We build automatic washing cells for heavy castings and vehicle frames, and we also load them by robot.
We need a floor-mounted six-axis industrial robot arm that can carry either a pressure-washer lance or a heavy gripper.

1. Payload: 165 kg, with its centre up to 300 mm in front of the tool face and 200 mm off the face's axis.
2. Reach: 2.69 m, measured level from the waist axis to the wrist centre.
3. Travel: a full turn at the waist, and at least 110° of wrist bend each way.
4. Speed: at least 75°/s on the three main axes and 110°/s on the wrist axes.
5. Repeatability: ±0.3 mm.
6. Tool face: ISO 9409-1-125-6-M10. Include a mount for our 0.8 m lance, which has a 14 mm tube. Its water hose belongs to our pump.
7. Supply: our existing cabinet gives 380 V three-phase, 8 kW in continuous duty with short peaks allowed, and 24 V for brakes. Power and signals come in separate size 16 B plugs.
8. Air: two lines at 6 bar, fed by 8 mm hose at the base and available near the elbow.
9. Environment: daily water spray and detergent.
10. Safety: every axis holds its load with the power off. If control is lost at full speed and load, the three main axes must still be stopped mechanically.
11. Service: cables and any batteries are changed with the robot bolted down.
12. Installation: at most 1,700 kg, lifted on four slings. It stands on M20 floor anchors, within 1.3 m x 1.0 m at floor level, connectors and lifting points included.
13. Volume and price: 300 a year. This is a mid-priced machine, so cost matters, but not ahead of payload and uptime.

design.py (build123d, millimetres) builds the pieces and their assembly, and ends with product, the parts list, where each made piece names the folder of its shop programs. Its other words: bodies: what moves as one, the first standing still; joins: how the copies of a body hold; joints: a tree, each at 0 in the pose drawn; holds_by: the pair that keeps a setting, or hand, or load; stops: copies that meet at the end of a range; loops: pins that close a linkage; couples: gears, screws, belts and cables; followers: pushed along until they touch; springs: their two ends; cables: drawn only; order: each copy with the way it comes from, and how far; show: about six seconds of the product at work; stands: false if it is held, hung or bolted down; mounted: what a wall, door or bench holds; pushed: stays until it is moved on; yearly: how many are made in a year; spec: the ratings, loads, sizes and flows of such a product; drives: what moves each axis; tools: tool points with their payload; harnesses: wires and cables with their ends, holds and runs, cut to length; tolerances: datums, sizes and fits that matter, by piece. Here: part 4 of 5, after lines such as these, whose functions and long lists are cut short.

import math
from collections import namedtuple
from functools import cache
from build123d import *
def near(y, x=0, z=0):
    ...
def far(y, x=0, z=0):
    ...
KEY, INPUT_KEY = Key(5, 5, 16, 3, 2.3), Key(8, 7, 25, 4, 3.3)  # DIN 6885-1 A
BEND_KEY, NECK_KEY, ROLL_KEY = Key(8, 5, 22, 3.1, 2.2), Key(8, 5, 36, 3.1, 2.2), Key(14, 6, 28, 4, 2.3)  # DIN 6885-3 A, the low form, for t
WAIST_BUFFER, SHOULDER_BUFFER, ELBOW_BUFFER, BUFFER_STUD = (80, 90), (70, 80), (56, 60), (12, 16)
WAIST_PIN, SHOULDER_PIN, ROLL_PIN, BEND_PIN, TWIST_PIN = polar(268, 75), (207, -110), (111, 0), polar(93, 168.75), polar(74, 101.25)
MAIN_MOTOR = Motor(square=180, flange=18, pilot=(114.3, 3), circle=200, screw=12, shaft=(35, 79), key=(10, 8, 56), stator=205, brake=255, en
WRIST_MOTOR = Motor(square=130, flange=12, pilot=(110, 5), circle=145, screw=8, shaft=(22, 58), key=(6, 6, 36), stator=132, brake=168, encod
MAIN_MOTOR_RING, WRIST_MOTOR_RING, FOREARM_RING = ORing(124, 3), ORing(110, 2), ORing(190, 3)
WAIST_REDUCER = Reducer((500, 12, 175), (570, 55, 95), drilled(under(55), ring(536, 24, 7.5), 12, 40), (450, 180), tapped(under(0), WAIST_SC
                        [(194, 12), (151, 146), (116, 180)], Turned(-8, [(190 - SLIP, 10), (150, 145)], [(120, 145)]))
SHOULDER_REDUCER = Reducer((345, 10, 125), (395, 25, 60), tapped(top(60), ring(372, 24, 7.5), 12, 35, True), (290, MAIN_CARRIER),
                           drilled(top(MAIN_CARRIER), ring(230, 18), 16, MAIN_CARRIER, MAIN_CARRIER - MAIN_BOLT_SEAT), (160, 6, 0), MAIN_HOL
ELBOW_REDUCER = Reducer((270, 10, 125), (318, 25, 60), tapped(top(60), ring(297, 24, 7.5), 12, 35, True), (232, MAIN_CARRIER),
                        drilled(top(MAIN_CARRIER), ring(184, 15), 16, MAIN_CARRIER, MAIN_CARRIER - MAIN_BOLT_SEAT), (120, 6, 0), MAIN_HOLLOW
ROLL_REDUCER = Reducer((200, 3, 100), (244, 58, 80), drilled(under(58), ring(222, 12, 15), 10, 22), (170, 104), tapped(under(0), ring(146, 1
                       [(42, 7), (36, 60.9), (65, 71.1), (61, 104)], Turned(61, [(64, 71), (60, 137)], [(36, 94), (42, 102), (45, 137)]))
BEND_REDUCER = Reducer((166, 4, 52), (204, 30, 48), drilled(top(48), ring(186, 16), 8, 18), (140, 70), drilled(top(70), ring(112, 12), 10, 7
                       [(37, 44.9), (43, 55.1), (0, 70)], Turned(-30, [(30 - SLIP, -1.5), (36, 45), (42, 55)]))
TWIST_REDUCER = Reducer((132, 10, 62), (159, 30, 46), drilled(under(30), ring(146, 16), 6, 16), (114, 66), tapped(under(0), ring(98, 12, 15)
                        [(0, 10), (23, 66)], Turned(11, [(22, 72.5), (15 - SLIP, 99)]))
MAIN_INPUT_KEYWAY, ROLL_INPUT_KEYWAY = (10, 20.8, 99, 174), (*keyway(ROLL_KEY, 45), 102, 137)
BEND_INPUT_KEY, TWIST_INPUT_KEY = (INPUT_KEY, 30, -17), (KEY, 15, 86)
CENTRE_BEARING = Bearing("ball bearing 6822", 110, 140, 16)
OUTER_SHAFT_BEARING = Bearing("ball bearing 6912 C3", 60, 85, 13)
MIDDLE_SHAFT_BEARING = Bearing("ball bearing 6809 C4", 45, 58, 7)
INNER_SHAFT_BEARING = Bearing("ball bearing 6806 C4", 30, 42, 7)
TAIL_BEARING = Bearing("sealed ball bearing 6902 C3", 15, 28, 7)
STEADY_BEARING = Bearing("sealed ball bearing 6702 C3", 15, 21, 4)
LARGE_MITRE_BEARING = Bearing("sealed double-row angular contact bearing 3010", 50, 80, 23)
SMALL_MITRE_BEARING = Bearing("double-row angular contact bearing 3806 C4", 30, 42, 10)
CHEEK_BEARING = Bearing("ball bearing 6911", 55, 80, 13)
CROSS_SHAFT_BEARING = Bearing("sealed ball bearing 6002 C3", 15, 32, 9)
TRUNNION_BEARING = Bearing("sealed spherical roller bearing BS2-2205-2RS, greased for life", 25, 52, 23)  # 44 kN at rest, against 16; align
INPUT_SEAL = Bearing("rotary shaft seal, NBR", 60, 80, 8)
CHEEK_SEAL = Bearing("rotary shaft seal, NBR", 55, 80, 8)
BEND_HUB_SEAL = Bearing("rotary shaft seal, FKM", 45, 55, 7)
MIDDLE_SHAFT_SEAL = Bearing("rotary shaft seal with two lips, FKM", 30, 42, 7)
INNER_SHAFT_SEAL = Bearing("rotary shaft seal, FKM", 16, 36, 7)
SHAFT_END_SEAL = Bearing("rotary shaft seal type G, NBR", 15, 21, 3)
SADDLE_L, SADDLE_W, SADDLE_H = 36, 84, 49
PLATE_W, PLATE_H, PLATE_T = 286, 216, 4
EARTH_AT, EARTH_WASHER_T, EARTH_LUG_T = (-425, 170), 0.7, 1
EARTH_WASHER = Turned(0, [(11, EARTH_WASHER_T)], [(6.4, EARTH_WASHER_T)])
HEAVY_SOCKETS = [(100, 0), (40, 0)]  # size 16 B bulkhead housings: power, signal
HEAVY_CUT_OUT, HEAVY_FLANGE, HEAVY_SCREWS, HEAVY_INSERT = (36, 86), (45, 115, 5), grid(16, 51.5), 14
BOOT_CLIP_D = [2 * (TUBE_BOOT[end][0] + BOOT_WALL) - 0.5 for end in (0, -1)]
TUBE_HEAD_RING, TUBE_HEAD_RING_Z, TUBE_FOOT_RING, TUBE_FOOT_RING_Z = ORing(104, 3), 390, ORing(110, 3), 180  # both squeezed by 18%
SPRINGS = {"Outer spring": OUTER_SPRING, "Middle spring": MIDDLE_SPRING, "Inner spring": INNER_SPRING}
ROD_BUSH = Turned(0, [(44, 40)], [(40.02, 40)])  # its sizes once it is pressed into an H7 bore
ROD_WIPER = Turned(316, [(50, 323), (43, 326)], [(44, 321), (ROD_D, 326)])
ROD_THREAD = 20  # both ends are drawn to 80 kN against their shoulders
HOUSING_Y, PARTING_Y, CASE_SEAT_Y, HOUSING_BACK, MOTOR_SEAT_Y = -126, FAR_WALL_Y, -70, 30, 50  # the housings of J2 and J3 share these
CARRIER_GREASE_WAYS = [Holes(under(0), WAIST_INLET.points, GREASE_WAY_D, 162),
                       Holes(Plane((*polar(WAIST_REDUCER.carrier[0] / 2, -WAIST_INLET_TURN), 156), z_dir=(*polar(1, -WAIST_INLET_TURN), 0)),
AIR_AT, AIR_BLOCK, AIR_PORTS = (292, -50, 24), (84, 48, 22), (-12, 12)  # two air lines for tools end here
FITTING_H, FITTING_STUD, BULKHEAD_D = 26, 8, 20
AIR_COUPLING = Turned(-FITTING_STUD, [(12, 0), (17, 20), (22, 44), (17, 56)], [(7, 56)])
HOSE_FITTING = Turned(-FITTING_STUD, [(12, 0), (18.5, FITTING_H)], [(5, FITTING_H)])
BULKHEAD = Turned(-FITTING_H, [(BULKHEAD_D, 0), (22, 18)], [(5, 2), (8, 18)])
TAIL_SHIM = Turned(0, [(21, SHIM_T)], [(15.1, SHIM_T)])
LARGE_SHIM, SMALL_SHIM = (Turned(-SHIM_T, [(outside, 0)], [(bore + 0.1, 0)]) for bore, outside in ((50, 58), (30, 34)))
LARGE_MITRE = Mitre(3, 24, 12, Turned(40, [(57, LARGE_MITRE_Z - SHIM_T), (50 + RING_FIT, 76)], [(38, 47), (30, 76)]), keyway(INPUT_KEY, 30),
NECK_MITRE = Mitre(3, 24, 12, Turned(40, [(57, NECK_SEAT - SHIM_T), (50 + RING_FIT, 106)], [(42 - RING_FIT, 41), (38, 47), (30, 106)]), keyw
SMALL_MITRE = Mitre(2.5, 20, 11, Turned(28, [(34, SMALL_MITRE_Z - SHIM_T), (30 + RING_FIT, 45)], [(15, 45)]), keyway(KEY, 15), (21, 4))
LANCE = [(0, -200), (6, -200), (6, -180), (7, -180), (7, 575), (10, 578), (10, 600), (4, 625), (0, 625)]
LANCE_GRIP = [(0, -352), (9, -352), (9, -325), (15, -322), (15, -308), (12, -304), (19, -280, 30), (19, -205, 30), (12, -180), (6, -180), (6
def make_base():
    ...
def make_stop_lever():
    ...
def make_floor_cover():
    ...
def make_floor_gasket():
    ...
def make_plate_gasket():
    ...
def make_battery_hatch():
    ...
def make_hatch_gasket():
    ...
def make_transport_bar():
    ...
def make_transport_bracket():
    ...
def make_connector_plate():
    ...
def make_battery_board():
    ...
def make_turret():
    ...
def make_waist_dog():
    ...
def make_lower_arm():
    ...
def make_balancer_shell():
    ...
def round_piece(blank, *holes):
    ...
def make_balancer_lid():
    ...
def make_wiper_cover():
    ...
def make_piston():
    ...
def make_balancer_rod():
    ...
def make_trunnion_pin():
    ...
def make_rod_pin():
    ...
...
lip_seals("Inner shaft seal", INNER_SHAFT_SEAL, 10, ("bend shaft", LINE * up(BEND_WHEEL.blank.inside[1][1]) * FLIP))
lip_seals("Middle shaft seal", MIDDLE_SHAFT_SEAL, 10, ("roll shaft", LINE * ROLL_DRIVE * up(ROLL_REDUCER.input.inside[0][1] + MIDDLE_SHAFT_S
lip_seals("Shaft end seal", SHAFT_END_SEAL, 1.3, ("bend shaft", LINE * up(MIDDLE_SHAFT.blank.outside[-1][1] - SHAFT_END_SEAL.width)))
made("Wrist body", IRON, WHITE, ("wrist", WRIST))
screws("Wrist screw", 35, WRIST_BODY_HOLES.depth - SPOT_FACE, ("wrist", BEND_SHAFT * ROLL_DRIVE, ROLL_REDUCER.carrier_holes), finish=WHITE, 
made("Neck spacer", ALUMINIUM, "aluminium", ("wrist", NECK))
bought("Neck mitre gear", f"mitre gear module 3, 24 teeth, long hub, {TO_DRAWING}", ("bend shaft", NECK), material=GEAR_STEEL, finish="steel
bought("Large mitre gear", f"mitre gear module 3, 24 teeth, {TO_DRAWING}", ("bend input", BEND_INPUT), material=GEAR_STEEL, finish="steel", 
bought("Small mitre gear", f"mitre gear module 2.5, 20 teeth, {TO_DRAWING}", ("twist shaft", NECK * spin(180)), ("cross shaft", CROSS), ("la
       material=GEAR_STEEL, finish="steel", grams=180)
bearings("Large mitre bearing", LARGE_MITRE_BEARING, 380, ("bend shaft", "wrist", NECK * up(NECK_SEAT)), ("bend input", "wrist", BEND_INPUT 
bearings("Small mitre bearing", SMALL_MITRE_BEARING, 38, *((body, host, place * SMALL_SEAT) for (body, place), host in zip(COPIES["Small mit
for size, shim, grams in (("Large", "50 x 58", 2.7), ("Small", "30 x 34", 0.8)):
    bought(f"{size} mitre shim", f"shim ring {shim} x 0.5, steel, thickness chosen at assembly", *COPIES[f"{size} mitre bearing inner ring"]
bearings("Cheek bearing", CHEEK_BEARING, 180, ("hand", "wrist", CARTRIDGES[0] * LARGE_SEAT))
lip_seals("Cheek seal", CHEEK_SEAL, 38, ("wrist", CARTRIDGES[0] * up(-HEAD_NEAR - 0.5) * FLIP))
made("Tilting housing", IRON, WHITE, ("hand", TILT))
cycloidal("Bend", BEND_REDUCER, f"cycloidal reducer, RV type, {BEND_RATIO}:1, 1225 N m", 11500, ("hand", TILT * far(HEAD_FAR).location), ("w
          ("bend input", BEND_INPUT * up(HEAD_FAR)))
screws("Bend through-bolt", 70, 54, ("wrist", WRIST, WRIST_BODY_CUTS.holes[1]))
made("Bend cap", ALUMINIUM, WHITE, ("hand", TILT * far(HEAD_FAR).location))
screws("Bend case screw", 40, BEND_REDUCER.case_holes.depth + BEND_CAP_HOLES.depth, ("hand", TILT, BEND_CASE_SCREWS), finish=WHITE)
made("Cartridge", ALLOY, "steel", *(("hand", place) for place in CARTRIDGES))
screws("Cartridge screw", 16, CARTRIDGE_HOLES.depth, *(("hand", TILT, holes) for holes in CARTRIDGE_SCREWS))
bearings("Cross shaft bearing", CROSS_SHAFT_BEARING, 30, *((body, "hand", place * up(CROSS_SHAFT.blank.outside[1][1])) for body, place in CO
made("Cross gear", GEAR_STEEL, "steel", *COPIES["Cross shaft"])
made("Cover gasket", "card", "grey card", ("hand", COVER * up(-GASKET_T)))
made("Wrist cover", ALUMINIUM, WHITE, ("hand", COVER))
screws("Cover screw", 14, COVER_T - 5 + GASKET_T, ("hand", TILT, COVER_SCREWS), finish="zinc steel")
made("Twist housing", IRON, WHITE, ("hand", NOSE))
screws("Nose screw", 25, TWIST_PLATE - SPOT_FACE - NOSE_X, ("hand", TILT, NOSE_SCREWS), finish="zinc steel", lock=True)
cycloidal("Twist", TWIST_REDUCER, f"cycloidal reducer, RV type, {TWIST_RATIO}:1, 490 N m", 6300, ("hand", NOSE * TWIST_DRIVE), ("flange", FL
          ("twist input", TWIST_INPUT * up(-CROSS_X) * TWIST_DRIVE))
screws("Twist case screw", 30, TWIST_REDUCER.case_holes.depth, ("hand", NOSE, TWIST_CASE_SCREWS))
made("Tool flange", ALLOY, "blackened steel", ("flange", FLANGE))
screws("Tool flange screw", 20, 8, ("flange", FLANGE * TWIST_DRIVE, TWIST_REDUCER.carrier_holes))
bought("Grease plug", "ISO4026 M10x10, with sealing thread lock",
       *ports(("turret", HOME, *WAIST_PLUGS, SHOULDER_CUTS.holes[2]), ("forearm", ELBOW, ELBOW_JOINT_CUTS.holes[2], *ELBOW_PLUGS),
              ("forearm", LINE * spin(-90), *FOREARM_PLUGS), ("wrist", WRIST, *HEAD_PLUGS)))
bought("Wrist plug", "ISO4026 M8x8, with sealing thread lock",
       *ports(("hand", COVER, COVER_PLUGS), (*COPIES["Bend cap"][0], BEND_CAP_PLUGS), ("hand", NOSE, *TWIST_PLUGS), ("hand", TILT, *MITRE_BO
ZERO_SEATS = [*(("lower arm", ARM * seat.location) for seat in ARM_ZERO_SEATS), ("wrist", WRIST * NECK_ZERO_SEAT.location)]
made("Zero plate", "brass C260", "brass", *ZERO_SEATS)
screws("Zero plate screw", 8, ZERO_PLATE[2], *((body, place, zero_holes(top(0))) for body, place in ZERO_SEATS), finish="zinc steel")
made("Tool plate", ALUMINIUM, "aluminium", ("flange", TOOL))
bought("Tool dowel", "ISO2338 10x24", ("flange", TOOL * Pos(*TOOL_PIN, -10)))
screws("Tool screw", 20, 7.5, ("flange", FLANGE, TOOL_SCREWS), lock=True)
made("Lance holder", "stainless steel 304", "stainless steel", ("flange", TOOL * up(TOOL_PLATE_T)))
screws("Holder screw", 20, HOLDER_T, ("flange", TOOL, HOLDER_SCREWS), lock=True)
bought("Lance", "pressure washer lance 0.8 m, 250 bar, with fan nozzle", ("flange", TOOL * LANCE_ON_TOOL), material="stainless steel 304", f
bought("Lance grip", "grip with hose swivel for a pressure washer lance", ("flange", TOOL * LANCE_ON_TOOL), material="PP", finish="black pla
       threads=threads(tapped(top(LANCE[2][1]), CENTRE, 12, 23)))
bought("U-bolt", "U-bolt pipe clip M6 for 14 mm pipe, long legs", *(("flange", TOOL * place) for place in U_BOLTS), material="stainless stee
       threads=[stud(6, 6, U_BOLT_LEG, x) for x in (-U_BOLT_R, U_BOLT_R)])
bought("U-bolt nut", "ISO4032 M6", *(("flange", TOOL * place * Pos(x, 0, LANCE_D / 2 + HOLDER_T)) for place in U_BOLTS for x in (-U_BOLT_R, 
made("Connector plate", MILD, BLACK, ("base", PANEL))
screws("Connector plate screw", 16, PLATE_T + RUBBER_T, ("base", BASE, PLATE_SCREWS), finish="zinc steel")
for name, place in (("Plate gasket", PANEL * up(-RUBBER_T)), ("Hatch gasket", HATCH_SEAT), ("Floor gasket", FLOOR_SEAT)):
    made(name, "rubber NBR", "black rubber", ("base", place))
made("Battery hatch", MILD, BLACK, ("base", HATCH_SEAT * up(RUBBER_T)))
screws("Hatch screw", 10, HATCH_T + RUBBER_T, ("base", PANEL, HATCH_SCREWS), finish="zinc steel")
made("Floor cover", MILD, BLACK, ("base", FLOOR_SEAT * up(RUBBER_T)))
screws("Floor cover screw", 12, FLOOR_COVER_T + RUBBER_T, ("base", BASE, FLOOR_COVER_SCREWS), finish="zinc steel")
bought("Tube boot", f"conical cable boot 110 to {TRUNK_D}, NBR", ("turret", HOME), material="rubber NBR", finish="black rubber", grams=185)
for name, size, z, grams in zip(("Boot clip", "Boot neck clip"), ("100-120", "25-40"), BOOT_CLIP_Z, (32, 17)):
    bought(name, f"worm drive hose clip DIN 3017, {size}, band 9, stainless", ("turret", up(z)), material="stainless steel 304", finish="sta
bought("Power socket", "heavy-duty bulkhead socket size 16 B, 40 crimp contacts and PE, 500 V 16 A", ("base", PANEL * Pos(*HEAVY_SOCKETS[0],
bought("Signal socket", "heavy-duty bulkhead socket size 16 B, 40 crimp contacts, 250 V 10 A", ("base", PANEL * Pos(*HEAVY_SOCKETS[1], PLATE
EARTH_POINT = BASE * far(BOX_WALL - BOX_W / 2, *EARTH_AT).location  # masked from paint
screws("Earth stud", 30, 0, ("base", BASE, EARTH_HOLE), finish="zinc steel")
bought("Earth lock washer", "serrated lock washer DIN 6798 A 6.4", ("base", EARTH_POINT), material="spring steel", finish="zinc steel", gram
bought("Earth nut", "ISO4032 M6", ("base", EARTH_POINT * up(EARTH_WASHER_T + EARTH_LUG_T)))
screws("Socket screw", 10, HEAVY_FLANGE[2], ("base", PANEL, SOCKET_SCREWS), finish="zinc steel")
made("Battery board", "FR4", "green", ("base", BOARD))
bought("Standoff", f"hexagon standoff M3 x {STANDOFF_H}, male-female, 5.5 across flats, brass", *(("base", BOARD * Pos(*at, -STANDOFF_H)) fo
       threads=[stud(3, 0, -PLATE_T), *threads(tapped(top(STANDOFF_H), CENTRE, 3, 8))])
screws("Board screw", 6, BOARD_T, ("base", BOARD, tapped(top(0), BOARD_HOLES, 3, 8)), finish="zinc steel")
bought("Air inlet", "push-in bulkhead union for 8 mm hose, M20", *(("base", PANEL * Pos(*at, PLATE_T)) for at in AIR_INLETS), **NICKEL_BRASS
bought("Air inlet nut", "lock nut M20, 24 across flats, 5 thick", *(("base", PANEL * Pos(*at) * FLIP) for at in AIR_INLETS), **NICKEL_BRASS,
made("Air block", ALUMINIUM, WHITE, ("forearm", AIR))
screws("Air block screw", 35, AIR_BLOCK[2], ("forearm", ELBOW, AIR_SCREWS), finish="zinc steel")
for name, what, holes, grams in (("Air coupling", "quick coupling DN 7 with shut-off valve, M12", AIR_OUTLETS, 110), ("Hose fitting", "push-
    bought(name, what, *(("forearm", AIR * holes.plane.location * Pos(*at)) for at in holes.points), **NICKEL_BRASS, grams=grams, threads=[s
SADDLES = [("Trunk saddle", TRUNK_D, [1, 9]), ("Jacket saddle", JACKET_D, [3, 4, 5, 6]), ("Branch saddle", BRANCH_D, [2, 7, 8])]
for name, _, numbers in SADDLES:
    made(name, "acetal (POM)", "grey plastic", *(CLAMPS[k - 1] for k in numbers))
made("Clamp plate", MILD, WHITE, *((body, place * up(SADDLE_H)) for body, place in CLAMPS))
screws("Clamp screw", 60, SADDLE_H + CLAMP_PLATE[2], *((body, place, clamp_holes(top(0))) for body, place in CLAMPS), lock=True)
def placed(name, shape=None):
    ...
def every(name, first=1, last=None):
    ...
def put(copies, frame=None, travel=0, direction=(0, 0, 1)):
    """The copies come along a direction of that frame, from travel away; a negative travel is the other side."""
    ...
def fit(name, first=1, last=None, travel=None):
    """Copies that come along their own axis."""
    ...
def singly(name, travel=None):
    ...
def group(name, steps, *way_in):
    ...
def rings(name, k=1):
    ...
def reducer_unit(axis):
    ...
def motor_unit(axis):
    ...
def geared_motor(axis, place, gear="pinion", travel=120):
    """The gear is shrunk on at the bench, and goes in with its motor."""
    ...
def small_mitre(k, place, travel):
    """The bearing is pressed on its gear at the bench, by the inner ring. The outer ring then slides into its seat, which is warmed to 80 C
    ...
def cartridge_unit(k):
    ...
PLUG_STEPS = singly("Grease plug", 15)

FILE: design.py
WRIST_ORDER = [
    put("Wrist body-1"), *PLUG_STEPS[11:],
    *group("neck pinions", [put("Neck mitre gear-1"), fit("Large mitre shim", 1, 1, 40), put(rings("Large mitre bearing"), NECK, 40), *small_mitre(1, NECK, -30)], NECK, 220),
    put("Neck spacer-1", NECK, 160),
    *group("bend bevel", [put("Large mitre gear-1"), fit("Large mitre shim", 2, 2, 40), put(rings("Large mitre bearing", 2), BEND_INPUT, 40)], BEND_INPUT, 70),
    put(rings("Cheek bearing"), CROSS, 30), put("Cheek seal-1", CROSS, 20), put("Tilting housing-1", NOSE, 220),
    put(reducer_unit("Bend"), BEND_INPUT, 80), fit("Bend through-bolt"), put("Bend cap-1", BEND_INPUT, 40), fit("Bend case screw"),
    *cartridge_unit(1), *cartridge_unit(2), put("Cross gear-1", CROSS, 40), put("Cross gear-2", LAY, 40),
    put("Cover gasket-1", COVER, 10), put("Wrist cover-1", COVER, 20), fit("Cover screw"),
    *group("twist unit", [put("Twist housing-1"), *small_mitre(4, NOSE, -40), put(reducer_unit("Twist"), NOSE, 90), fit("Twist case screw")], NOSE, 60),
    fit("Nose screw"), put("Tool flange-1", NOSE, 30), fit("Tool flange screw")]
# The shafts pass their seals on a fitting sleeve, and take their keys afterwards. As the wrist goes on, each is turned by its gear until its key finds the keyway
# The twist and roll gears take their bearings at the bench, by the inner ring. As each goes in, a split collar between wheel and outer ring keeps the force off the balls; it is then drawn out sideways
INNER_SHAFTS_ORDER = [
    put("Middle shaft-1"), fit("Bend key", travel=10), put("Bend gear-1", LINE, -90), put(rings("Middle shaft bearing"), LINE, 1050), put("Inner shaft seal-1", LINE, -30),
    *group("inner shaft", [put("Inner shaft-1"), put(rings("Steady bearing"), LINE, 580)], LINE, 1100), put("Shaft end seal-1", LINE, 40), fit("Key", 1, 1, 10),
    *group("twist gear", [put("Twist gear-1"), put(rings("Inner shaft bearing"), LINE, 15)], LINE, -90), put("Tail shim-1", LINE, -15), put(rings("Tail bearing"), LINE, -15)]
FOREARM_ORDER = [
    put("Forearm-1"), put("Input seal-4", LINE, -30), put("Input seal-3", LINE, 60),
    *group("roll reducer", [put(reducer_unit("Roll")), put("Middle shaft seal-1", LINE, -50), put("Middle shaft seal-2", LINE, 20)], LINE, 80), fit("Roll case screw"),
    *group("outer shaft", [put("Outer shaft-1"), fit("Roll key", travel=10), *group("roll gear", [put("Roll gear-1"), put(rings("Outer shaft bearing"), LINE, 30)], LINE, -90),
                           put("Bend hub seal-1", LINE, -30)], LINE, -750),
    *group("inner shafts", INNER_SHAFTS_ORDER, LINE, -1150), fit("Neck key", travel=10), fit("Key", 2, 2, 10),
    *group("wrist", WRIST_ORDER, LINE, 220), *singly("Wrist screw")]
BALANCER_ORDER = [
    put("Balancer shell-1"), *(put(rings("Trunnion bearing", k), place, 30) for k, place in enumerate(TRUNNIONS, 1)),
    *group("piston", [put("Balancer rod-1"), put("Piston-1", BALANCER, -70), put("Piston nut-1", BALANCER, -40)], BALANCER, 520),
    *(put(f"{name}-1", BALANCER, 540) for name in reversed(SPRINGS)),
    *group("lid", [put("Balancer lid-1"), fit("Rod bush", 1, 1, -50), fit("Rod bush", 2, 2, 55), fit("Rod wiper", travel=15), fit("Wiper cover", travel=10), fit("Wiper cover screw")], BALANCER, 200),
    fit("Lid screw"),  # closed in a press
    *group("eye", [put("Rod eye-1"), fit("Needle bearing", 1, 1, -50), fit("Needle bearing", 2, 2, 30)], BALANCER, 40)]
ORDER = [
    put("Base-1"),
    *(step for k, side in enumerate((1, -1), 1) for step in group(f"transport bracket {k}", [put(f"Transport bar-{k}"), put(f"Transport bracket-{k}", BASE, 30 * side, (0, 1, 0))], BASE, 60)),
    fit("Transport screw"), fit("Eye bolt", travel=35), *singly("Waist buffer", 20), put("Stop lever-1", LEVER, 230, (0, 1, 0)), fit("Stop pivot screw", travel=145),
    *group("waist reducer", [put(reducer_unit("Waist")), *group("guard tube", [put("Guard tube-1"), put("Tube foot O-ring-1", HOME, 240)], HOME, -260), fit("Guard tube screw")], HOME, 130),
    fit("Waist case screw"),
    put("Centre gear-1", HOME, 70), fit("Centre gear screw"), put(rings("Centre gear bearing"), HOME, 60), put("Tube head O-ring-1", HOME, 30),
    *group("turret", [put("Turret-1"), *PLUG_STEPS[:4], *singly("Shoulder buffer", 20), fit("Waist dog", travel=-20), fit("Dog screw")], HOME, 100), fit("Turret screw"),
    *group("boot", [put("Tube boot-1"), fit("Boot clip", travel=260), fit("Boot neck clip", travel=20)], HOME, 20),
    fit("Main motor O-ring", 1, 1, 10), *geared_motor("Waist", WAIST_MOTOR), fit("Main motor screw", 1, 4),
    {"group": "lower arm", "steps": [put("Lower arm-1"), put(reducer_unit("Shoulder")[:2], ARM, -60), put(reducer_unit("Elbow")[:2], ARM, -60), fit("Output through-bolt")]},
    {"put": ["@lower arm"], "path": [[0, -200, 0], [0, 0, 500]]},
    fit("Shoulder case screw"), put("Input seal-1", SHOULDER_MOTOR, 30), fit("Main motor O-ring", 2, 2, 10),
    *geared_motor("Shoulder", SHOULDER_MOTOR, "reducer input gear", 170), fit("Main motor screw", 5, 8),
    *group("elbow", [put("Elbow housing-1"), *PLUG_STEPS[4:6], *singly("Elbow buffer", 20)], ELBOW_MOTOR, 200), fit("Elbow case screw"), put("Input seal-2", ELBOW_MOTOR, 30), fit("Main motor O-ring", 3, 3, 10),
    *geared_motor("Elbow", ELBOW_MOTOR, "reducer input gear", 170), fit("Main motor screw", 9, 12),
    fit("Forearm O-ring", travel=10), *group("forearm", FOREARM_ORDER, LINE, 160), *singly("Forearm screw"), *singly("Wrist motor O-ring", 10),
    *geared_motor("Roll", ROLL_MOTOR), fit("Wrist motor screw", 1, 4), *geared_motor("Bend", BEND_MOTOR), fit("Wrist motor screw", 5, 8), *geared_motor("Twist", TWIST_MOTOR, travel=75), fit("Wrist motor screw", 9, 12),
    *PLUG_STEPS[6:11], fit("Vent screw"), *singly("Wrist plug", 15),
    # The rod is drawn out in the press, and a split collar between lid and eye holds it there until the pins are in
    *group("balancer", BALANCER_ORDER, BALANCER, -600), fit("Trunnion pin", 1, 1, 80), fit("Pin cap screw", 1, 4), fit("Trunnion pin", 2, 2, 80), fit("Pin cap screw", 5, 8),
    fit("Rod pin", travel=170), fit("Pin cap screw", 9), *singly("Pivot grease plug", 15),
    *(step for k in range(1, len(ZERO_SEATS) + 1) for step in (fit("Zero plate", k, k, 10), fit("Zero plate screw", 2 * k - 1, 2 * k))),
    fit("Air block", travel=30), fit("Air block screw"), fit("Air coupling", travel=15), fit("Hose fitting", travel=15),
    *(step for name, *_ in SADDLES for step in singly(name, 20)),
    *(step for k in range(1, len(CLAMPS) + 1) for step in (fit("Clamp plate", k, k, 10), fit("Clamp screw", 4 * k - 3, 4 * k))),
    fit("Earth stud"), fit("Earth lock washer", travel=15), fit("Earth nut", travel=15), fit("Plate gasket", travel=10),
    *group("connector plate", [put("Connector plate-1"), put(["Power socket-1", "Signal socket-1"], PANEL, 30), fit("Socket screw"), fit("Air inlet", travel=35), fit("Air inlet nut", travel=30),
                               fit("Standoff", travel=10), put("Battery board-1", BOARD, 20), fit("Board screw")], PANEL, 100), fit("Connector plate screw"),
    fit("Hatch gasket", travel=10), fit("Battery hatch", travel=10), fit("Hatch screw"),
    fit("Floor gasket", travel=20), fit("Floor cover", travel=20), fit("Floor cover screw"),  # from below, on the assembly stand
    fit("Tool dowel", travel=20), put("Tool plate-1", TOOL, 30), fit("Tool screw"), put("Lance holder-1", TOOL, 20), fit("Holder screw"),
    *group("lance", [put("Lance-1"), fit("Lance grip", travel=-30)], TOOL, 30, (0, 1, 0)), fit("U-bolt", travel=-70), fit("U-bolt nut", travel=55)]

# Each bearing's inner ring is pressed on the first copy, its outer ring into the second if there is one; the seats in the wrist body are push fits
BEARING_SEATS = [("Centre gear bearing", 1, "Guard tube-1", "Centre gear-1"), ("Outer shaft bearing", 1, "Roll gear-1", "Forearm-1"), ("Middle shaft bearing", 1, "Bend gear-1", "Roll gear-1"),
                 ("Inner shaft bearing", 1, "Twist gear-1", "Bend gear-1"), ("Cheek bearing", 1, "Cartridge-1", "Wrist body-1"),
                 ("Tail bearing", 1, "Inner shaft-1"), ("Steady bearing", 1, "Inner shaft-1"),
                 ("Large mitre bearing", 1, "Neck mitre gear-1", "Wrist body-1"), ("Large mitre bearing", 2, "Large mitre gear-1", "Wrist body-1"),
                 *(("Cross shaft bearing", k, f"Cross shaft-{k}", f"Cartridge-{k}") for k in (1, 2)),
                 *(("Small mitre bearing", k, f"Small mitre gear-{k}", host) for k, host in enumerate(("Neck mitre gear-1", "Cartridge-1", "Cartridge-2", "Twist housing-1"), 1))]
PRESSED = [*(pair for name, k, *seats in BEARING_SEATS for pair in zip(rings(name, k), seats)),
           *((f"{axis} pinion-1", f"{axis} motor rotor-1") for axis in ("Waist", "Roll", "Bend", "Twist")),
           *((f"{axis} reducer input gear-1", f"{axis} motor rotor-1") for axis in ("Shoulder", "Elbow")),
           ("Roll gear-1", "Outer shaft-1"), ("Bend gear-1", "Middle shaft-1"), ("Twist gear-1", "Inner shaft-1"),
           *zip(every("Cross gear"), every("Cross shaft")), *zip(every("Small mitre gear", 2, 3), every("Cross shaft")), ("Tube head O-ring-1", "Guard tube-1"), ("Tube foot O-ring-1", "Guard tube-1"),
           *((copy, key[0]) for name in KEYS for copy, key in zip(every(name), KEYED[name])),
           *zip(every("Input seal"), ("Turret-1", "Elbow housing-1", "Forearm-1", "Forearm-1")), ("Cheek seal-1", "Wrist body-1"), ("Bend hub seal-1", "Roll gear-1"), ("Inner shaft seal-1", "Bend gear-1"),
           *zip(every("Middle shaft seal"), ("Roll reducer input gear-1", "Roll reducer carrier-1")), ("Shaft end seal-1", "Middle shaft-1"),
           *((cup, "Rod eye-1") for cup in every("Needle bearing")), *((race, "Balancer shell-1") for race in every("Trunnion bearing outer ring")),
           *((bush, "Balancer lid-1") for bush in every("Rod bush")),
           ("Rod wiper-1", "Balancer lid-1"), ("Tube boot-1", "Guard tube-1"), ("Tool dowel-1", "Tool flange-1")]


# ================================================================ joints and drives
def hinge(name, on, moves, frame, low=None, high=None, drawn=0):
    joint = {"name": name, "type": "hinge", "on": on, "moves": moves, "at": frame.position, "axis": way(frame, 0, 0, 1)}
    return joint if low is None else {**joint, "range": [low - drawn, high - drawn]}


def spindle(name, on, frame):
    return hinge(name, on, name, frame)


def reduced(axis, follower, ratio, output="carrier"):
    return {"follows": follower, "drive": axis.lower(), "ratio": ratio, "between": [f"{axis} reducer input gear-1", f"{axis} reducer {output}-1"], "unit": True}


def geared(follower, driver, ratio, *between):
    return {"follows": follower, "drive": driver, "ratio": ratio, "between": list(between)}


def step_up(wheel, pinion):
    return -wheel.teeth.count / pinion.teeth.count


def spigot_seat(plane, d, grade="H7", **more):
    return {"at": point(plane.location, 0, 0, -4), "d": d, "size": grade, **more}


def coaxial_seats(reducer, x=0, z=0, more=()):
    """The seats of a main reducer and its motor, which set the input gear's mesh."""
    seat, body = near(CASE_SEAT_Y, x, z), reducer.case[0]
    return {"datums": [point(seat.location, body / 2 + 3, 0, 0), point(seat.location, body / 2, 0, -10)],
            "features": [spigot_seat(seat, body), spigot_seat(far(MOTOR_SEAT_Y, x, z), MAIN_MOTOR.pilot[0], position=0.03), *more]}


def drive(axis, rated, peak, speed, **more):
    return {"joint": axis.lower(), "by": motor_unit(axis)[:2], "rated": rated, "peak": peak, "speed": speed, "brake": True, **more}


# ================================================================ wiring
# Rails, all from the controller's cabinet through the two sockets on the base:
#   U V W, J1 to J3   one 380 V servo drive each, 12.5 A without end, 44 A peak   4 mm2 from the power socket to the motor's M23 plug
#   U V W, J4 to J6   one 380 V servo drive each, 5.5 A without end, 17 A peak    1 mm2, likewise
#   brakes            24 V, 1.2 A each, one brake output of each drive            0.5 mm2, in the same plugs
#   encoders          5 V, 0.13 A each, and one RS-485 input of each drive        signal socket, battery board, screened pairs to the M17 plug
#   encoder backup    3.6 V, 0.1 mA each, two cells on the battery board          third pair of the same cable
#   screens           each encoder cable's drain wire, on pin 7 at both ends      battery board, its two earthed standoffs, and two contacts of the signal socket
#   PE                from the power socket to each motor and to the base
# The stop button and its contactors are in the cabinet: they cut the drives and the 24 V, and the brakes close by their springs.
def encoder_nets(axis):
    return ["+5V", "GND", f"SD{axis}+", f"SD{axis}-", "VBAT", "GND", "SCREEN"]


def link_pins():
    return {2 * axis + pin: net for axis in range(1, 7) for pin, net in zip((-1, 11, 0, 12), encoder_nets(axis))} | {11: "SCREEN", 23: "SCREEN"}


def wire_end(copy, by, frame, **more):
    return {"on": copy, "by": by, "at": frame.position, "out": way(frame, 0, 0, 1), "row": way(frame, 1, 0, 0), **more}


def led(frame, *points):
    return [point(frame, *at) for at in points]


def sleeved(*via):
    return {"via": list(via), "cover": "grey sleeve"}


def looped(*via):
    """A loose jacket, in which the wires slide as the joint flexes them."""
    return {"via": list(via), "cover": "grey conduit 34"}  # of fabric


def braided(*via):
    return {"via": list(via), "cover": "braid"}


SERVOS = [("Waist", WAIST_MOTOR, MAIN_MOTOR), ("Shoulder", SHOULDER_MOTOR, MAIN_MOTOR), ("Elbow", ELBOW_MOTOR, MAIN_MOTOR),
          ("Roll", ROLL_MOTOR, WRIST_MOTOR), ("Bend", BEND_MOTOR, WRIST_MOTOR), ("Twist", TWIST_MOTOR, WRIST_MOTOR)]
POWER_INSERT, SIGNAL_INSERT = (PANEL * Pos(*at, PLATE_T - HEAVY_INSERT) * FLIP for at in HEAVY_SOCKETS)
ENDS, WIRES, CABLES = {}, [], []
for k, (axis, place, motor) in enumerate(SERVOS, 1):
    size, amps = ("4", 12.5) if motor == MAIN_MOTOR else ("1", 5.5)
    ENDS |= {f"power{k}": wire_end("Power socket-1", "ferrule", POWER_INSERT * Pos(0, 13 * (k - 3.5)), pitch=5),
             f"board{k}": {"board": "Battery board-1", "ref": f"J{k}", "keyed": "axis number on plug and board"},
             f"motor{k}": wire_end(f"{axis} motor stator-1", "M23", place * motor_sockets(motor)[0].location, keyed="length of its branch"),
             f"encoder{k}": wire_end(f"{axis} motor encoder-1", "M17", place * motor_sockets(motor)[1].location, keyed="length of its branch")}
    WIRES += [[net, f"power{k}.{pin}", f"motor{k}.{pin}", f"{mm2} mm2 flex 600 V {colour}", current] for pin, (net, mm2, colour, current) in enumerate(
        ((f"U{k}", size, "brown", amps), (f"V{k}", size, "black", amps), ("PE", size, "green-yellow", 0), (f"BRAKE{k}+", "0.5", "red", 1.2), (f"BRAKE{k}-", "0.5", "white", 1.2),
         (f"W{k}", size, "grey", amps)), 1)]
    CABLES.append({"kind": "7x0.14 screened robot cable", "from": f"board{k}", "to": f"encoder{k}",
                   "cores": [[net, str(pin), str(pin), colour, 0.13 if pin < 3 else 0.01]
                             for pin, (net, colour) in enumerate(zip(encoder_nets(k), ("red", "black", "blue", "violet", "orange", "brown", "green")), 1)]})

for k in (1, 2):
    ENDS |= {f"inlet{k}": wire_end(f"Air inlet-{k}", "fitting", COPIES["Air inlet"][k - 1][1] * FLIP * up(FITTING_H)),
             f"outlet{k}": wire_end(f"Hose fitting-{k}", "fitting", COPIES["Hose fitting"][k - 1][1] * up(FITTING_H))}
    CABLES.append({"kind": "grey PU hose 8x5", "d": 8, "from": f"inlet{k}", "to": f"outlet{k}"})

HOLDS = {f"clamp{k}": {"by": copy, "at": point(CLAMPS[k - 1][1], 0, 0, SADDLE_H - d / 2), "along": way(CLAMPS[k - 1][1], 1, 0, 0)}
         for name, d, numbers in SADDLES for copy, k in zip(every(name), numbers)}
HOLDS["turret"] = {"at": [24, 122, 768], "along": [0.3, 1, -0.55]}  # past the top of the bend, so that the sleeve's mouth sheds water
SERVICE_LOOP = 90  # lets the connector plate come out far enough to reach its plugs
RUNS = [
    *(braided(f"power{k}", 255 - 5 * k + SERVICE_LOOP, *led(BASE, (-370, -50, 150), (-290, -90, 110)), "clamp9") for k in range(1, 7)),
    *([f"board{k}", 315 + SERVICE_LOOP, *led(BASE, (-350, 30, 70), (-290, -75, 70)), "clamp9"] for k in range(1, 7)),
    *([f"inlet{k}", 250 + SERVICE_LOOP, *led(BASE, (-360, -30, 55), (-290, -85, 60)), "clamp9"] for k in (1, 2)),
    # Laid untwisted with J1 at zero. J1 twists the 500 mm on its axis by 360 degrees a metre at most, where the encoder cables bear 386; the turn in the drum eases that
    sleeved("clamp9", 990, *led(BASE, (-212, 105, 68), (-135, 168, 46), (-50, 150, 44), (-10, 72, 65), (0, 8, 155), (0, 0, 280), (0, 0, 420), (0, 0, 560)), "clamp1"),
    sleeved("clamp1", 198, [5, 30, 764], "turret", 450, [62, 190, 640], [90, 175, 505], "clamp2", 450, [70, -100, 420], [15, -270, 420], "clamp3"),
    looped("clamp3", 610, [250, -355, 465], [362, -345, 570], [352, -300, 700], "clamp4"),  # round J2
    looped("clamp4", 806, *led(ARM, (560, -45, 106)), "clamp5"),
    looped("clamp5", 730, [178, -275, 1750], [182, -305, 1840], [270, -295, 1918], [420, -255, 1902], [535, -205, 1872], "clamp6"),  # round J3
    sleeved("clamp6", 385, *led(ELBOW, (332, -20, 388), (334, 100, 350)), "clamp7", 205, *led(ELBOW, (305, 205, 160)), "clamp8"),
    braided("turret", 415, [0, 250, 715], [-80, 325, 650], "motor1"), ["turret", 350, [-10, 230, 735], [-95, 290, 720], "encoder1"],
    braided("turret", 195, [60, 195, 715], "motor2"), ["turret", 312, [60, 260, 715], "encoder2"],
    braided("clamp8", 300, *led(ELBOW, (150, 250, 115), (215, 240, 45)), "motor3"), ["clamp8", 310, *led(ELBOW, (135, 275, 120), (175, 320, 45)), "encoder3"],
    braided("clamp8", 235, *led(ELBOW, (130, 275, 158), (80, 310, 165)), "motor4"), ["clamp8", 325, *led(ELBOW, (110, 275, 135), (10, 300, 150)), "encoder4"],
    braided("clamp8", 280, *led(ELBOW, (130, 255, 200), (70, 265, 280)), "motor5"), ["clamp8", 360, *led(ELBOW, (110, 255, 205), (0, 250, 280)), "encoder5"],
    braided("clamp8", 680, *led(ELBOW, (135, 205, 250), (120, 140, 400), (75, -10, 500)), "motor6"),
    ["clamp8", 700, *led(ELBOW, (120, 200, 250), (95, 135, 395), (5, -5, 475)), "encoder6"],
    *(["clamp7", 285 - z, *led(ELBOW, (320, 140, AIR_AT[2] + z + 50)), f"outlet{k}"] for k, z in enumerate(AIR_PORTS, 1))]
HARNESSES = [
    {"name": "Arm", "after": every("Branch saddle")[-1], "ends": ENDS, "holds": HOLDS, "runs": RUNS, "wires": WIRES, "cables": CABLES},
    {"name": "Earth bond", "after": "Earth lock washer-1",
     "ends": {"socket": wire_end("Power socket-1", "ferrule", POWER_INSERT * Pos(0, -40)),
              "base": {"on": "Earth stud-1", "by": "ring M6", "at": point(EARTH_POINT, 0, 0, EARTH_WASHER_T), "out": way(BASE, 1, 0, 0), "row": way(BASE, 0, 1, 0)}},
     "runs": [["socket", 270, *led(BASE, (-340, -85, 160), (-305, -100, 180), (-345, -116, 178)), "base"]],
     "wires": [["PE", "socket.1", "base.1", "4 mm2 flex green-yellow"]]},
    {"name": "Signal link", "after": "Board screw-1",
     "ends": {"board": {"board": "Battery board-1", "ref": "J7"},
              "socket": wire_end("Signal socket-1", "ferrule", SIGNAL_INSERT, pins={str(pin): point(SIGNAL_INSERT, 6 * ((pin - 1) % 4 - 1.5), 6 * ((pin - 1) // 4 - 2.5), 0) for pin in range(1, 25)})},
     "runs": [{"via": ["board", 175, *led(PANEL, (-45, -50, -62), (20, -15, -75)), "socket"], "cover": "twisted"}],
     "wires": [[net, f"board.{pin}", f"socket.{pin}", "AWG24 " + {"+5V": "red", "GND": "black", "SCREEN": "green"}.get(net, "blue" if net.endswith("+") else "violet"), 0.13] for pin, net in link_pins().items()]}]

HOSE = [{"d": 18, "finish": "black rubber", "through": [
    ["turret", [-150, -640, 12], [1, 0.6, 0]], ["turret", [33, -490, 277], [0.17, 0.08, 1]], ["turret", [78, -480, 658], [0.09, 0, 1]],
    ["lower arm", [112, -420, 1400], [0, 0.25, 1]], ["lower arm", [198, -350, 1748], [0.55, 0.05, 0.83]], ["forearm", [425, -310, 1921], [1, 0.3, 0]],
    ["forearm", [603, -215, 1790], [0.05, 0.2, -1]], ["forearm", [588, -200, 1470], [0, 0, -1]], ["forearm", [803, -200, 1249], [1, 0, -0.15]],
    ["flange", point(TOOL * LANCE_ON_TOOL, 0, 0, LANCE_GRIP[0][1]), way(TOOL * LANCE_ON_TOOL, 0, 0, 1)]]}]

if __name__ == "__main__":
    assembly = Compound(children=[
        *placed("Base", make_base()),  # Base
        *placed("Transport bar", make_transport_bar()),  # Transport bar
        *placed("Transport bracket", make_transport_bracket()),  # Transport bracket
        *placed("Transport screw"),  # Transport screw
        *placed("Eye bolt", make_eye_bolt()),  # Eye bolt
        *placed("Waist reducer case", make_reducer_case(WAIST_REDUCER, WAIST_PIN)),  # Waist reducer case
        *placed("Waist reducer carrier", make_reducer_carrier(WAIST_REDUCER, GUARD_TUBE_SCREWS, *CARRIER_GREASE_WAYS)),  # Waist reducer carrier
        *placed("Waist reducer input gear", make_reducer_input(WAIST_REDUCER, holes=[CENTRE_GEAR_SCREWS])),  # Waist reducer input gear
        *placed("Waist case screw"),  # Waist case screw
        *placed("Guard tube", make_guard_tube()),  # Guard tube
        *placed("Guard tube screw"),  # Guard tube screw
        *placed("Tube head O-ring", make_o_ring(*TUBE_HEAD_RING)),  # Tube head O-ring
        *placed("Tube foot O-ring", make_o_ring(*TUBE_FOOT_RING)),  # Tube foot O-ring
        *placed("Centre gear", make_centre_gear()),  # Centre gear
        *placed("Centre gear screw"),  # Centre gear screw
        *placed("Centre gear bearing inner ring", make_inner_ring(CENTRE_BEARING)),  # Centre gear bearing inner ring
        *placed("Centre gear bearing outer ring", make_outer_ring(CENTRE_BEARING)),  # Centre gear bearing outer ring
        *placed("Turret", make_turret()),  # Turret
        *placed("Turret screw"),  # Turret screw
        *placed("Waist motor stator", make_motor_stator(MAIN_MOTOR)),  # Waist motor stator
        *placed("Waist motor rotor", make_motor_rotor(MAIN_MOTOR)),  # Waist motor rotor
        *placed("Waist motor brake", make_motor_brake(MAIN_MOTOR)),  # Waist motor brake
        *placed("Waist motor encoder", make_motor_encoder(MAIN_MOTOR)),  # Waist motor encoder
        *placed("Waist pinion", make_waist_pinion()),  # Waist pinion
        *placed("Lower arm", make_lower_arm()),  # Lower arm
        *placed("Shoulder reducer case", make_reducer_case(SHOULDER_REDUCER)),  # Shoulder reducer case
        *placed("Shoulder reducer carrier", make_reducer_carrier(SHOULDER_REDUCER)),  # Shoulder reducer carrier
        *placed("Shoulder reducer input gear", make_reducer_input(SHOULDER_REDUCER, keyway=MAIN_INPUT_KEYWAY)),  # Shoulder reducer input gear
        *placed("Elbow reducer case", make_reducer_case(ELBOW_REDUCER)),  # Elbow reducer case
        *placed("Elbow reducer carrier", make_reducer_carrier(ELBOW_REDUCER)),  # Elbow reducer carrier
        *placed("Elbow reducer input gear", make_reducer_input(ELBOW_REDUCER, keyway=MAIN_INPUT_KEYWAY)),  # Elbow reducer input gear
        *placed("Output through-bolt"),  # Output through-bolt
        *placed("Shoulder case screw"),  # Shoulder case screw
        *placed("Elbow case screw"),  # Elbow case screw
        *placed("Shoulder motor stator", make_motor_stator(MAIN_MOTOR)),  # Shoulder motor stator
        *placed("Shoulder motor rotor", make_motor_rotor(MAIN_MOTOR)),  # Shoulder motor rotor
        *placed("Shoulder motor brake", make_motor_brake(MAIN_MOTOR)),  # Shoulder motor brake
        *placed("Shoulder motor encoder", make_motor_encoder(MAIN_MOTOR)),  # Shoulder motor encoder
        *placed("Elbow motor stator", make_motor_stator(MAIN_MOTOR)),  # Elbow motor stator
        *placed("Elbow motor rotor", make_motor_rotor(MAIN_MOTOR)),  # Elbow motor rotor
        *placed("Elbow motor brake", make_motor_brake(MAIN_MOTOR)),  # Elbow motor brake
        *placed("Elbow motor encoder", make_motor_encoder(MAIN_MOTOR)),  # Elbow motor encoder
        *placed("Main motor screw"),  # Main motor screw
        *placed("Main motor O-ring", make_o_ring(*MAIN_MOTOR_RING)),  # Main motor O-ring
        *placed("Input seal", make_lip_seal(INPUT_SEAL)),  # Input seal
        *placed("Elbow housing", make_elbow_housing()),  # Elbow housing
        *placed("Stop lever", make_stop_lever()),  # Stop lever
        *placed("Waist dog", make_waist_dog()),  # Waist dog
        *placed("Dog screw"),  # Dog screw
        *placed("Stop pivot screw", make_shoulder_screw()),  # Stop pivot screw
        *placed("Waist buffer", make_buffer(*WAIST_BUFFER)),  # Waist buffer
        *placed("Shoulder buffer", make_buffer(*SHOULDER_BUFFER)),  # Shoulder buffer
        *placed("Elbow buffer", make_buffer(*ELBOW_BUFFER)),  # Elbow buffer
        *placed("Balancer shell", make_balancer_shell()),  # Balancer shell
        *placed("Balancer lid", make_balancer_lid()),  # Balancer lid
        *placed("Lid screw"),  # Lid screw
        *placed("Rod bush", round_piece(ROD_BUSH)),  # Rod bush
        *placed("Rod wiper", round_piece(ROD_WIPER)),  # Rod wiper
        *placed("Wiper cover", make_wiper_cover()),  # Wiper cover
        *placed("Wiper cover screw"),  # Wiper cover screw
        *placed("Outer spring", make_outer_spring()),  # Outer spring
        *placed("Middle spring", make_middle_spring()),  # Middle spring
        *placed("Inner spring", make_inner_spring()),  # Inner spring
        *placed("Piston", make_piston()),  # Piston
        *placed("Balancer rod", make_balancer_rod()),  # Balancer rod
        *placed("Piston nut", make_nut(ROD_THREAD, 30, 18)),  # Piston nut
        *placed("Rod eye", make_rod_eye()),  # Rod eye
        *placed("Needle bearing", make_needle_bearing()),  # Needle bearing
        *placed("Trunnion bearing inner ring", make_inner_ring(TRUNNION_BEARING)),  # Trunnion bearing inner ring
        *placed("Trunnion bearing outer ring", make_outer_ring(TRUNNION_BEARING)),  # Trunnion bearing outer ring
        *placed("Trunnion pin", make_trunnion_pin()),  # Trunnion pin
        *placed("Rod pin", make_rod_pin()),  # Rod pin
        *placed("Pin cap screw"),  # Pin cap screw
        *placed("Pivot grease plug", make_plug(12, 12)),  # Pivot grease plug
        *placed("Forearm", make_forearm()),  # Forearm
        *placed("Forearm screw"),  # Forearm screw
        *placed("Roll motor stator", make_motor_stator(WRIST_MOTOR)),  # Roll motor stator
        *placed("Roll motor rotor", make_motor_rotor(WRIST_MOTOR)),  # Roll motor rotor
        *placed("Roll motor brake", make_motor_brake(WRIST_MOTOR)),  # Roll motor brake
        *placed("Roll motor encoder", make_motor_encoder(WRIST_MOTOR)),  # Roll motor encoder
        *placed("Bend motor stator", make_motor_stator(WRIST_MOTOR)),  # Bend motor stator
        *placed("Bend motor rotor", make_motor_rotor(WRIST_MOTOR)),  # Bend motor rotor
        *placed("Bend motor brake", make_motor_brake(WRIST_MOTOR)),  # Bend motor brake
        *placed("Bend motor encoder", make_motor_encoder(WRIST_MOTOR)),  # Bend motor encoder
        *placed("Twist motor stator", make_motor_stator(WRIST_MOTOR)),  # Twist motor stator
        *placed("Twist motor rotor", make_motor_rotor(WRIST_MOTOR)),  # Twist motor rotor
        *placed("Twist motor brake", make_motor_brake(WRIST_MOTOR)),  # Twist motor brake
        *placed("Twist motor encoder", make_motor_encoder(WRIST_MOTOR)),  # Twist motor encoder
        *placed("Wrist motor screw"),  # Wrist motor screw
        *placed("Wrist motor O-ring", make_o_ring(*WRIST_MOTOR_RING)),  # Wrist motor O-ring
        *placed("Vent screw"),  # Vent screw

        *placed("Forearm O-ring", make_o_ring(*FOREARM_RING)),  # Forearm O-ring
        *placed("Roll pinion", make_roll_pinion()),  # Roll pinion
        *placed("Bend pinion", make_bend_pinion()),  # Bend pinion
        *placed("Twist pinion", make_twist_pinion()),  # Twist pinion
        *placed("Roll gear", make_roll_gear()),  # Roll gear
        *placed("Bend gear", make_bend_gear()),  # Bend gear
        *placed("Twist gear", make_twist_gear()),  # Twist gear
        *placed("Outer shaft", make_outer_shaft()),  # Outer shaft
        *placed("Middle shaft", make_middle_shaft()),  # Middle shaft
        *placed("Inner shaft", make_inner_shaft()),  # Inner shaft
        *placed("Cross shaft", make_cross_shaft()),  # Cross shaft
        *placed("Key", make_key(*KEY[:3])),  # Key
        *placed("Roll key", make_key(*ROLL_KEY[:3])),  # Roll key
        *placed("Bend key", make_key(*BEND_KEY[:3])),  # Bend key
        *placed("Neck key", make_key(*NECK_KEY[:3])),  # Neck key
        *placed("Outer shaft bearing inner ring", make_inner_ring(OUTER_SHAFT_BEARING)),  # Outer shaft bearing inner ring
        *placed("Outer shaft bearing outer ring", make_outer_ring(OUTER_SHAFT_BEARING)),  # Outer shaft bearing outer ring
        *placed("Middle shaft bearing inner ring", make_inner_ring(MIDDLE_SHAFT_BEARING)),  # Middle shaft bearing inner ring
        *placed("Middle shaft bearing outer ring", make_outer_ring(MIDDLE_SHAFT_BEARING)),  # Middle shaft bearing outer ring
        *placed("Inner shaft bearing inner ring", make_inner_ring(INNER_SHAFT_BEARING)),  # Inner shaft bearing inner ring
        *placed("Inner shaft bearing outer ring", make_outer_ring(INNER_SHAFT_BEARING)),  # Inner shaft bearing outer ring
        *placed("Tail bearing inner ring", make_inner_ring(TAIL_BEARING)),  # Tail bearing inner ring
        *placed("Tail bearing outer ring", make_outer_ring(TAIL_BEARING)),  # Tail bearing outer ring
        *placed("Steady bearing inner ring", make_inner_ring(STEADY_BEARING)),  # Steady bearing inner ring
        *placed("Steady bearing outer ring", make_outer_ring(STEADY_BEARING)),  # Steady bearing outer ring
        *placed("Tail shim", round_piece(TAIL_SHIM)),  # Tail shim
        *placed("Roll reducer case", make_reducer_case(ROLL_REDUCER, ROLL_PIN)),  # Roll reducer case
        *placed("Roll reducer carrier", make_reducer_carrier(ROLL_REDUCER)),  # Roll reducer carrier
        *placed("Roll reducer input gear", make_reducer_input(ROLL_REDUCER, keyway=ROLL_INPUT_KEYWAY)),  # Roll reducer input gear
        *placed("Roll case screw"),  # Roll case screw
        *placed("Bend hub seal", make_lip_seal(BEND_HUB_SEAL)),  # Bend hub seal
        *placed("Inner shaft seal", make_lip_seal(INNER_SHAFT_SEAL)),  # Inner shaft seal
        *placed("Middle shaft seal", make_lip_seal(MIDDLE_SHAFT_SEAL)),  # Middle shaft seal
        *placed("Shaft end seal", make_lip_seal(SHAFT_END_SEAL)),  # Shaft end seal
        *placed("Wrist body", make_wrist_body()),  # Wrist body
        *placed("Wrist screw"),  # Wrist screw
        *placed("Neck spacer", make_neck_spacer()),  # Neck spacer
        *placed("Neck mitre gear", make_mitre_gear(NECK_MITRE)),  # Neck mitre gear
        *placed("Large mitre gear", make_mitre_gear(LARGE_MITRE)),  # Large mitre gear
        *placed("Small mitre gear", make_mitre_gear(SMALL_MITRE)),  # Small mitre gear
        *placed("Large mitre bearing inner ring", make_inner_ring(LARGE_MITRE_BEARING)),  # Large mitre bearing inner ring
        *placed("Large mitre bearing outer ring", make_outer_ring(LARGE_MITRE_BEARING)),  # Large mitre bearing outer ring
        *placed("Small mitre bearing inner ring", make_inner_ring(SMALL_MITRE_BEARING)),  # Small mitre bearing inner ring
        *placed("Small mitre bearing outer ring", make_outer_ring(SMALL_MITRE_BEARING)),  # Small mitre bearing outer ring
        *placed("Large mitre shim", round_piece(LARGE_SHIM)),  # Large mitre shim
        *placed("Small mitre shim", round_piece(SMALL_SHIM)),  # Small mitre shim
        *placed("Cheek bearing inner ring", make_inner_ring(CHEEK_BEARING)),  # Cheek bearing inner ring
        *placed("Cheek bearing outer ring", make_outer_ring(CHEEK_BEARING)),  # Cheek bearing outer ring
        *placed("Cheek seal", make_lip_seal(CHEEK_SEAL)),  # Cheek seal
        *placed("Tilting housing", make_tilting_housing()),  # Tilting housing
        *placed("Bend reducer case", make_reducer_case(BEND_REDUCER, (BEND_PIN[0], -BEND_PIN[1]))),  # Bend reducer case
        *placed("Bend reducer carrier", make_reducer_carrier(BEND_REDUCER)),  # Bend reducer carrier
        *placed("Bend reducer input gear", make_reducer_input(BEND_REDUCER, key=BEND_INPUT_KEY)),  # Bend reducer input gear
        *placed("Bend through-bolt"),  # Bend through-bolt
        *placed("Bend cap", make_bend_cap()),  # Bend cap
        *placed("Bend case screw"),  # Bend case screw
        *placed("Cartridge", make_cartridge()),  # Cartridge
        *placed("Cartridge screw"),  # Cartridge screw
        *placed("Cross shaft bearing inner ring", make_inner_ring(CROSS_SHAFT_BEARING)),  # Cross shaft bearing inner ring
        *placed("Cross shaft bearing outer ring", make_outer_ring(CROSS_SHAFT_BEARING)),  # Cross shaft bearing outer ring
        *placed("Cross gear", make_cross_gear()),  # Cross gear
        *placed("Cover gasket", make_cover_gasket()),  # Cover gasket
        *placed("Wrist cover", make_wrist_cover()),  # Wrist cover
        *placed("Cover screw"),  # Cover screw
        *placed("Twist housing", make_twist_housing()),  # Twist housing
        *placed("Nose screw"),  # Nose screw
        *placed("Twist reducer case", make_reducer_case(TWIST_REDUCER, TWIST_PIN)),  # Twist reducer case
        *placed("Twist reducer carrier", make_reducer_carrier(TWIST_REDUCER)),  # Twist reducer carrier
        *placed("Twist reducer input gear", make_reducer_input(TWIST_REDUCER, key=TWIST_INPUT_KEY)),  # Twist reducer input gear
        *placed("Twist case screw"),  # Twist case screw
        *placed("Tool flange", make_tool_flange()),  # Tool flange
        *placed("Tool flange screw"),  # Tool flange screw
        *placed("Grease plug", make_plug(10, 10)),  # Grease plug
        *placed("Wrist plug", make_plug(8, 8)),  # Wrist plug
        *placed("Zero plate", make_zero_plate()),  # Zero plate
        *placed("Zero plate screw"),  # Zero plate screw
        *placed("Tool plate", make_tool_plate()),  # Tool plate
        *placed("Tool dowel", make_dowel(10, 24)),  # Tool dowel
        *placed("Tool screw"),  # Tool screw
        *placed("Lance holder", make_lance_holder()),  # Lance holder
        *placed("Holder screw"),  # Holder screw
        *placed("Lance", make_lance(LANCE)),  # Lance
        *placed("Lance grip", make_lance(LANCE_GRIP)),  # Lance grip
        *placed("U-bolt", make_u_bolt()),  # U-bolt
        *placed("U-bolt nut", make_nut(6, 10, 5.2)),  # U-bolt nut
        *placed("Connector plate", make_connector_plate()),  # Connector plate
        *placed("Connector plate screw"),  # Connector plate screw
        *placed("Plate gasket", make_plate_gasket()),  # Plate gasket
        *placed("Hatch gasket", make_hatch_gasket()),  # Hatch gasket
        *placed("Floor gasket", make_floor_gasket()),  # Floor gasket
        *placed("Battery hatch", make_battery_hatch()),  # Battery hatch
        *placed("Floor cover", make_floor_cover()),  # Floor cover
        *placed("Hatch screw"),  # Hatch screw
        *placed("Floor cover screw"),  # Floor cover screw
        *placed("Tube boot", make_tube_boot()),  # Tube boot
        *placed("Boot clip", make_hose_clip(BOOT_CLIP_D[0])),  # Boot clip
        *placed("Boot neck clip", make_hose_clip(BOOT_CLIP_D[1])),  # Boot neck clip
        *placed("Power socket", make_heavy_socket()),  # Power socket
        *placed("Signal socket", make_heavy_socket()),  # Signal socket
        *placed("Earth stud"),  # Earth stud
        *placed("Earth lock washer", round_piece(EARTH_WASHER)),  # Earth lock washer
        *placed("Earth nut", make_nut(6, 10, 5.2)),  # Earth nut
        *placed("Socket screw"),  # Socket screw
        *placed("Battery board", make_battery_board()),  # Battery board
        *placed("Standoff", make_standoff()),  # Standoff
        *placed("Board screw"),  # Board screw
        *placed("Air inlet", make_air_fitting(BULKHEAD, 24)),  # Air inlet
        *placed("Air inlet nut", make_nut(BULKHEAD_D, 24, 5)),  # Air inlet nut
        *placed("Air block", make_air_block()),  # Air block
        *placed("Air block screw"),  # Air block screw
        *placed("Air coupling", make_air_fitting(AIR_COUPLING)),  # Air coupling
        *placed("Hose fitting", make_air_fitting(HOSE_FITTING)),  # Hose fitting
        *placed("Trunk saddle", make_trunk_saddle()),  # Trunk saddle
        *placed("Jacket saddle", make_jacket_saddle()),  # Jacket saddle
        *placed("Branch saddle", make_branch_saddle()),  # Branch saddle
        *placed("Clamp plate", make_clamp_plate()),  # Clamp plate
        *placed("Clamp screw"),  # Clamp screw
    ])

product = {
    "name": "Six-axis industrial robot arm",
    "yearly": 300,
    "pieces": PIECES,
    "bodies": {body: [f"{name}-{k}" for name, copies in COPIES.items() for k, (on, _) in enumerate(copies, 1) if on == body]
               for body in dict.fromkeys(on for copies in COPIES.values() for on, _ in copies)},
    "joins": [*([*pair, "press"] for pair in PRESSED), *([f"Transport bracket-{k}", f"Transport bar-{k}", "weld"] for k in (1, 2)),  # MAG fillet welds
              *([bolt, "Lance-1", "clamp"] for bolt in every("U-bolt")), ["Boot clip-1", "Tube boot-1", "clamp"], ["Boot neck clip-1", "Tube boot-1", "clamp"]],
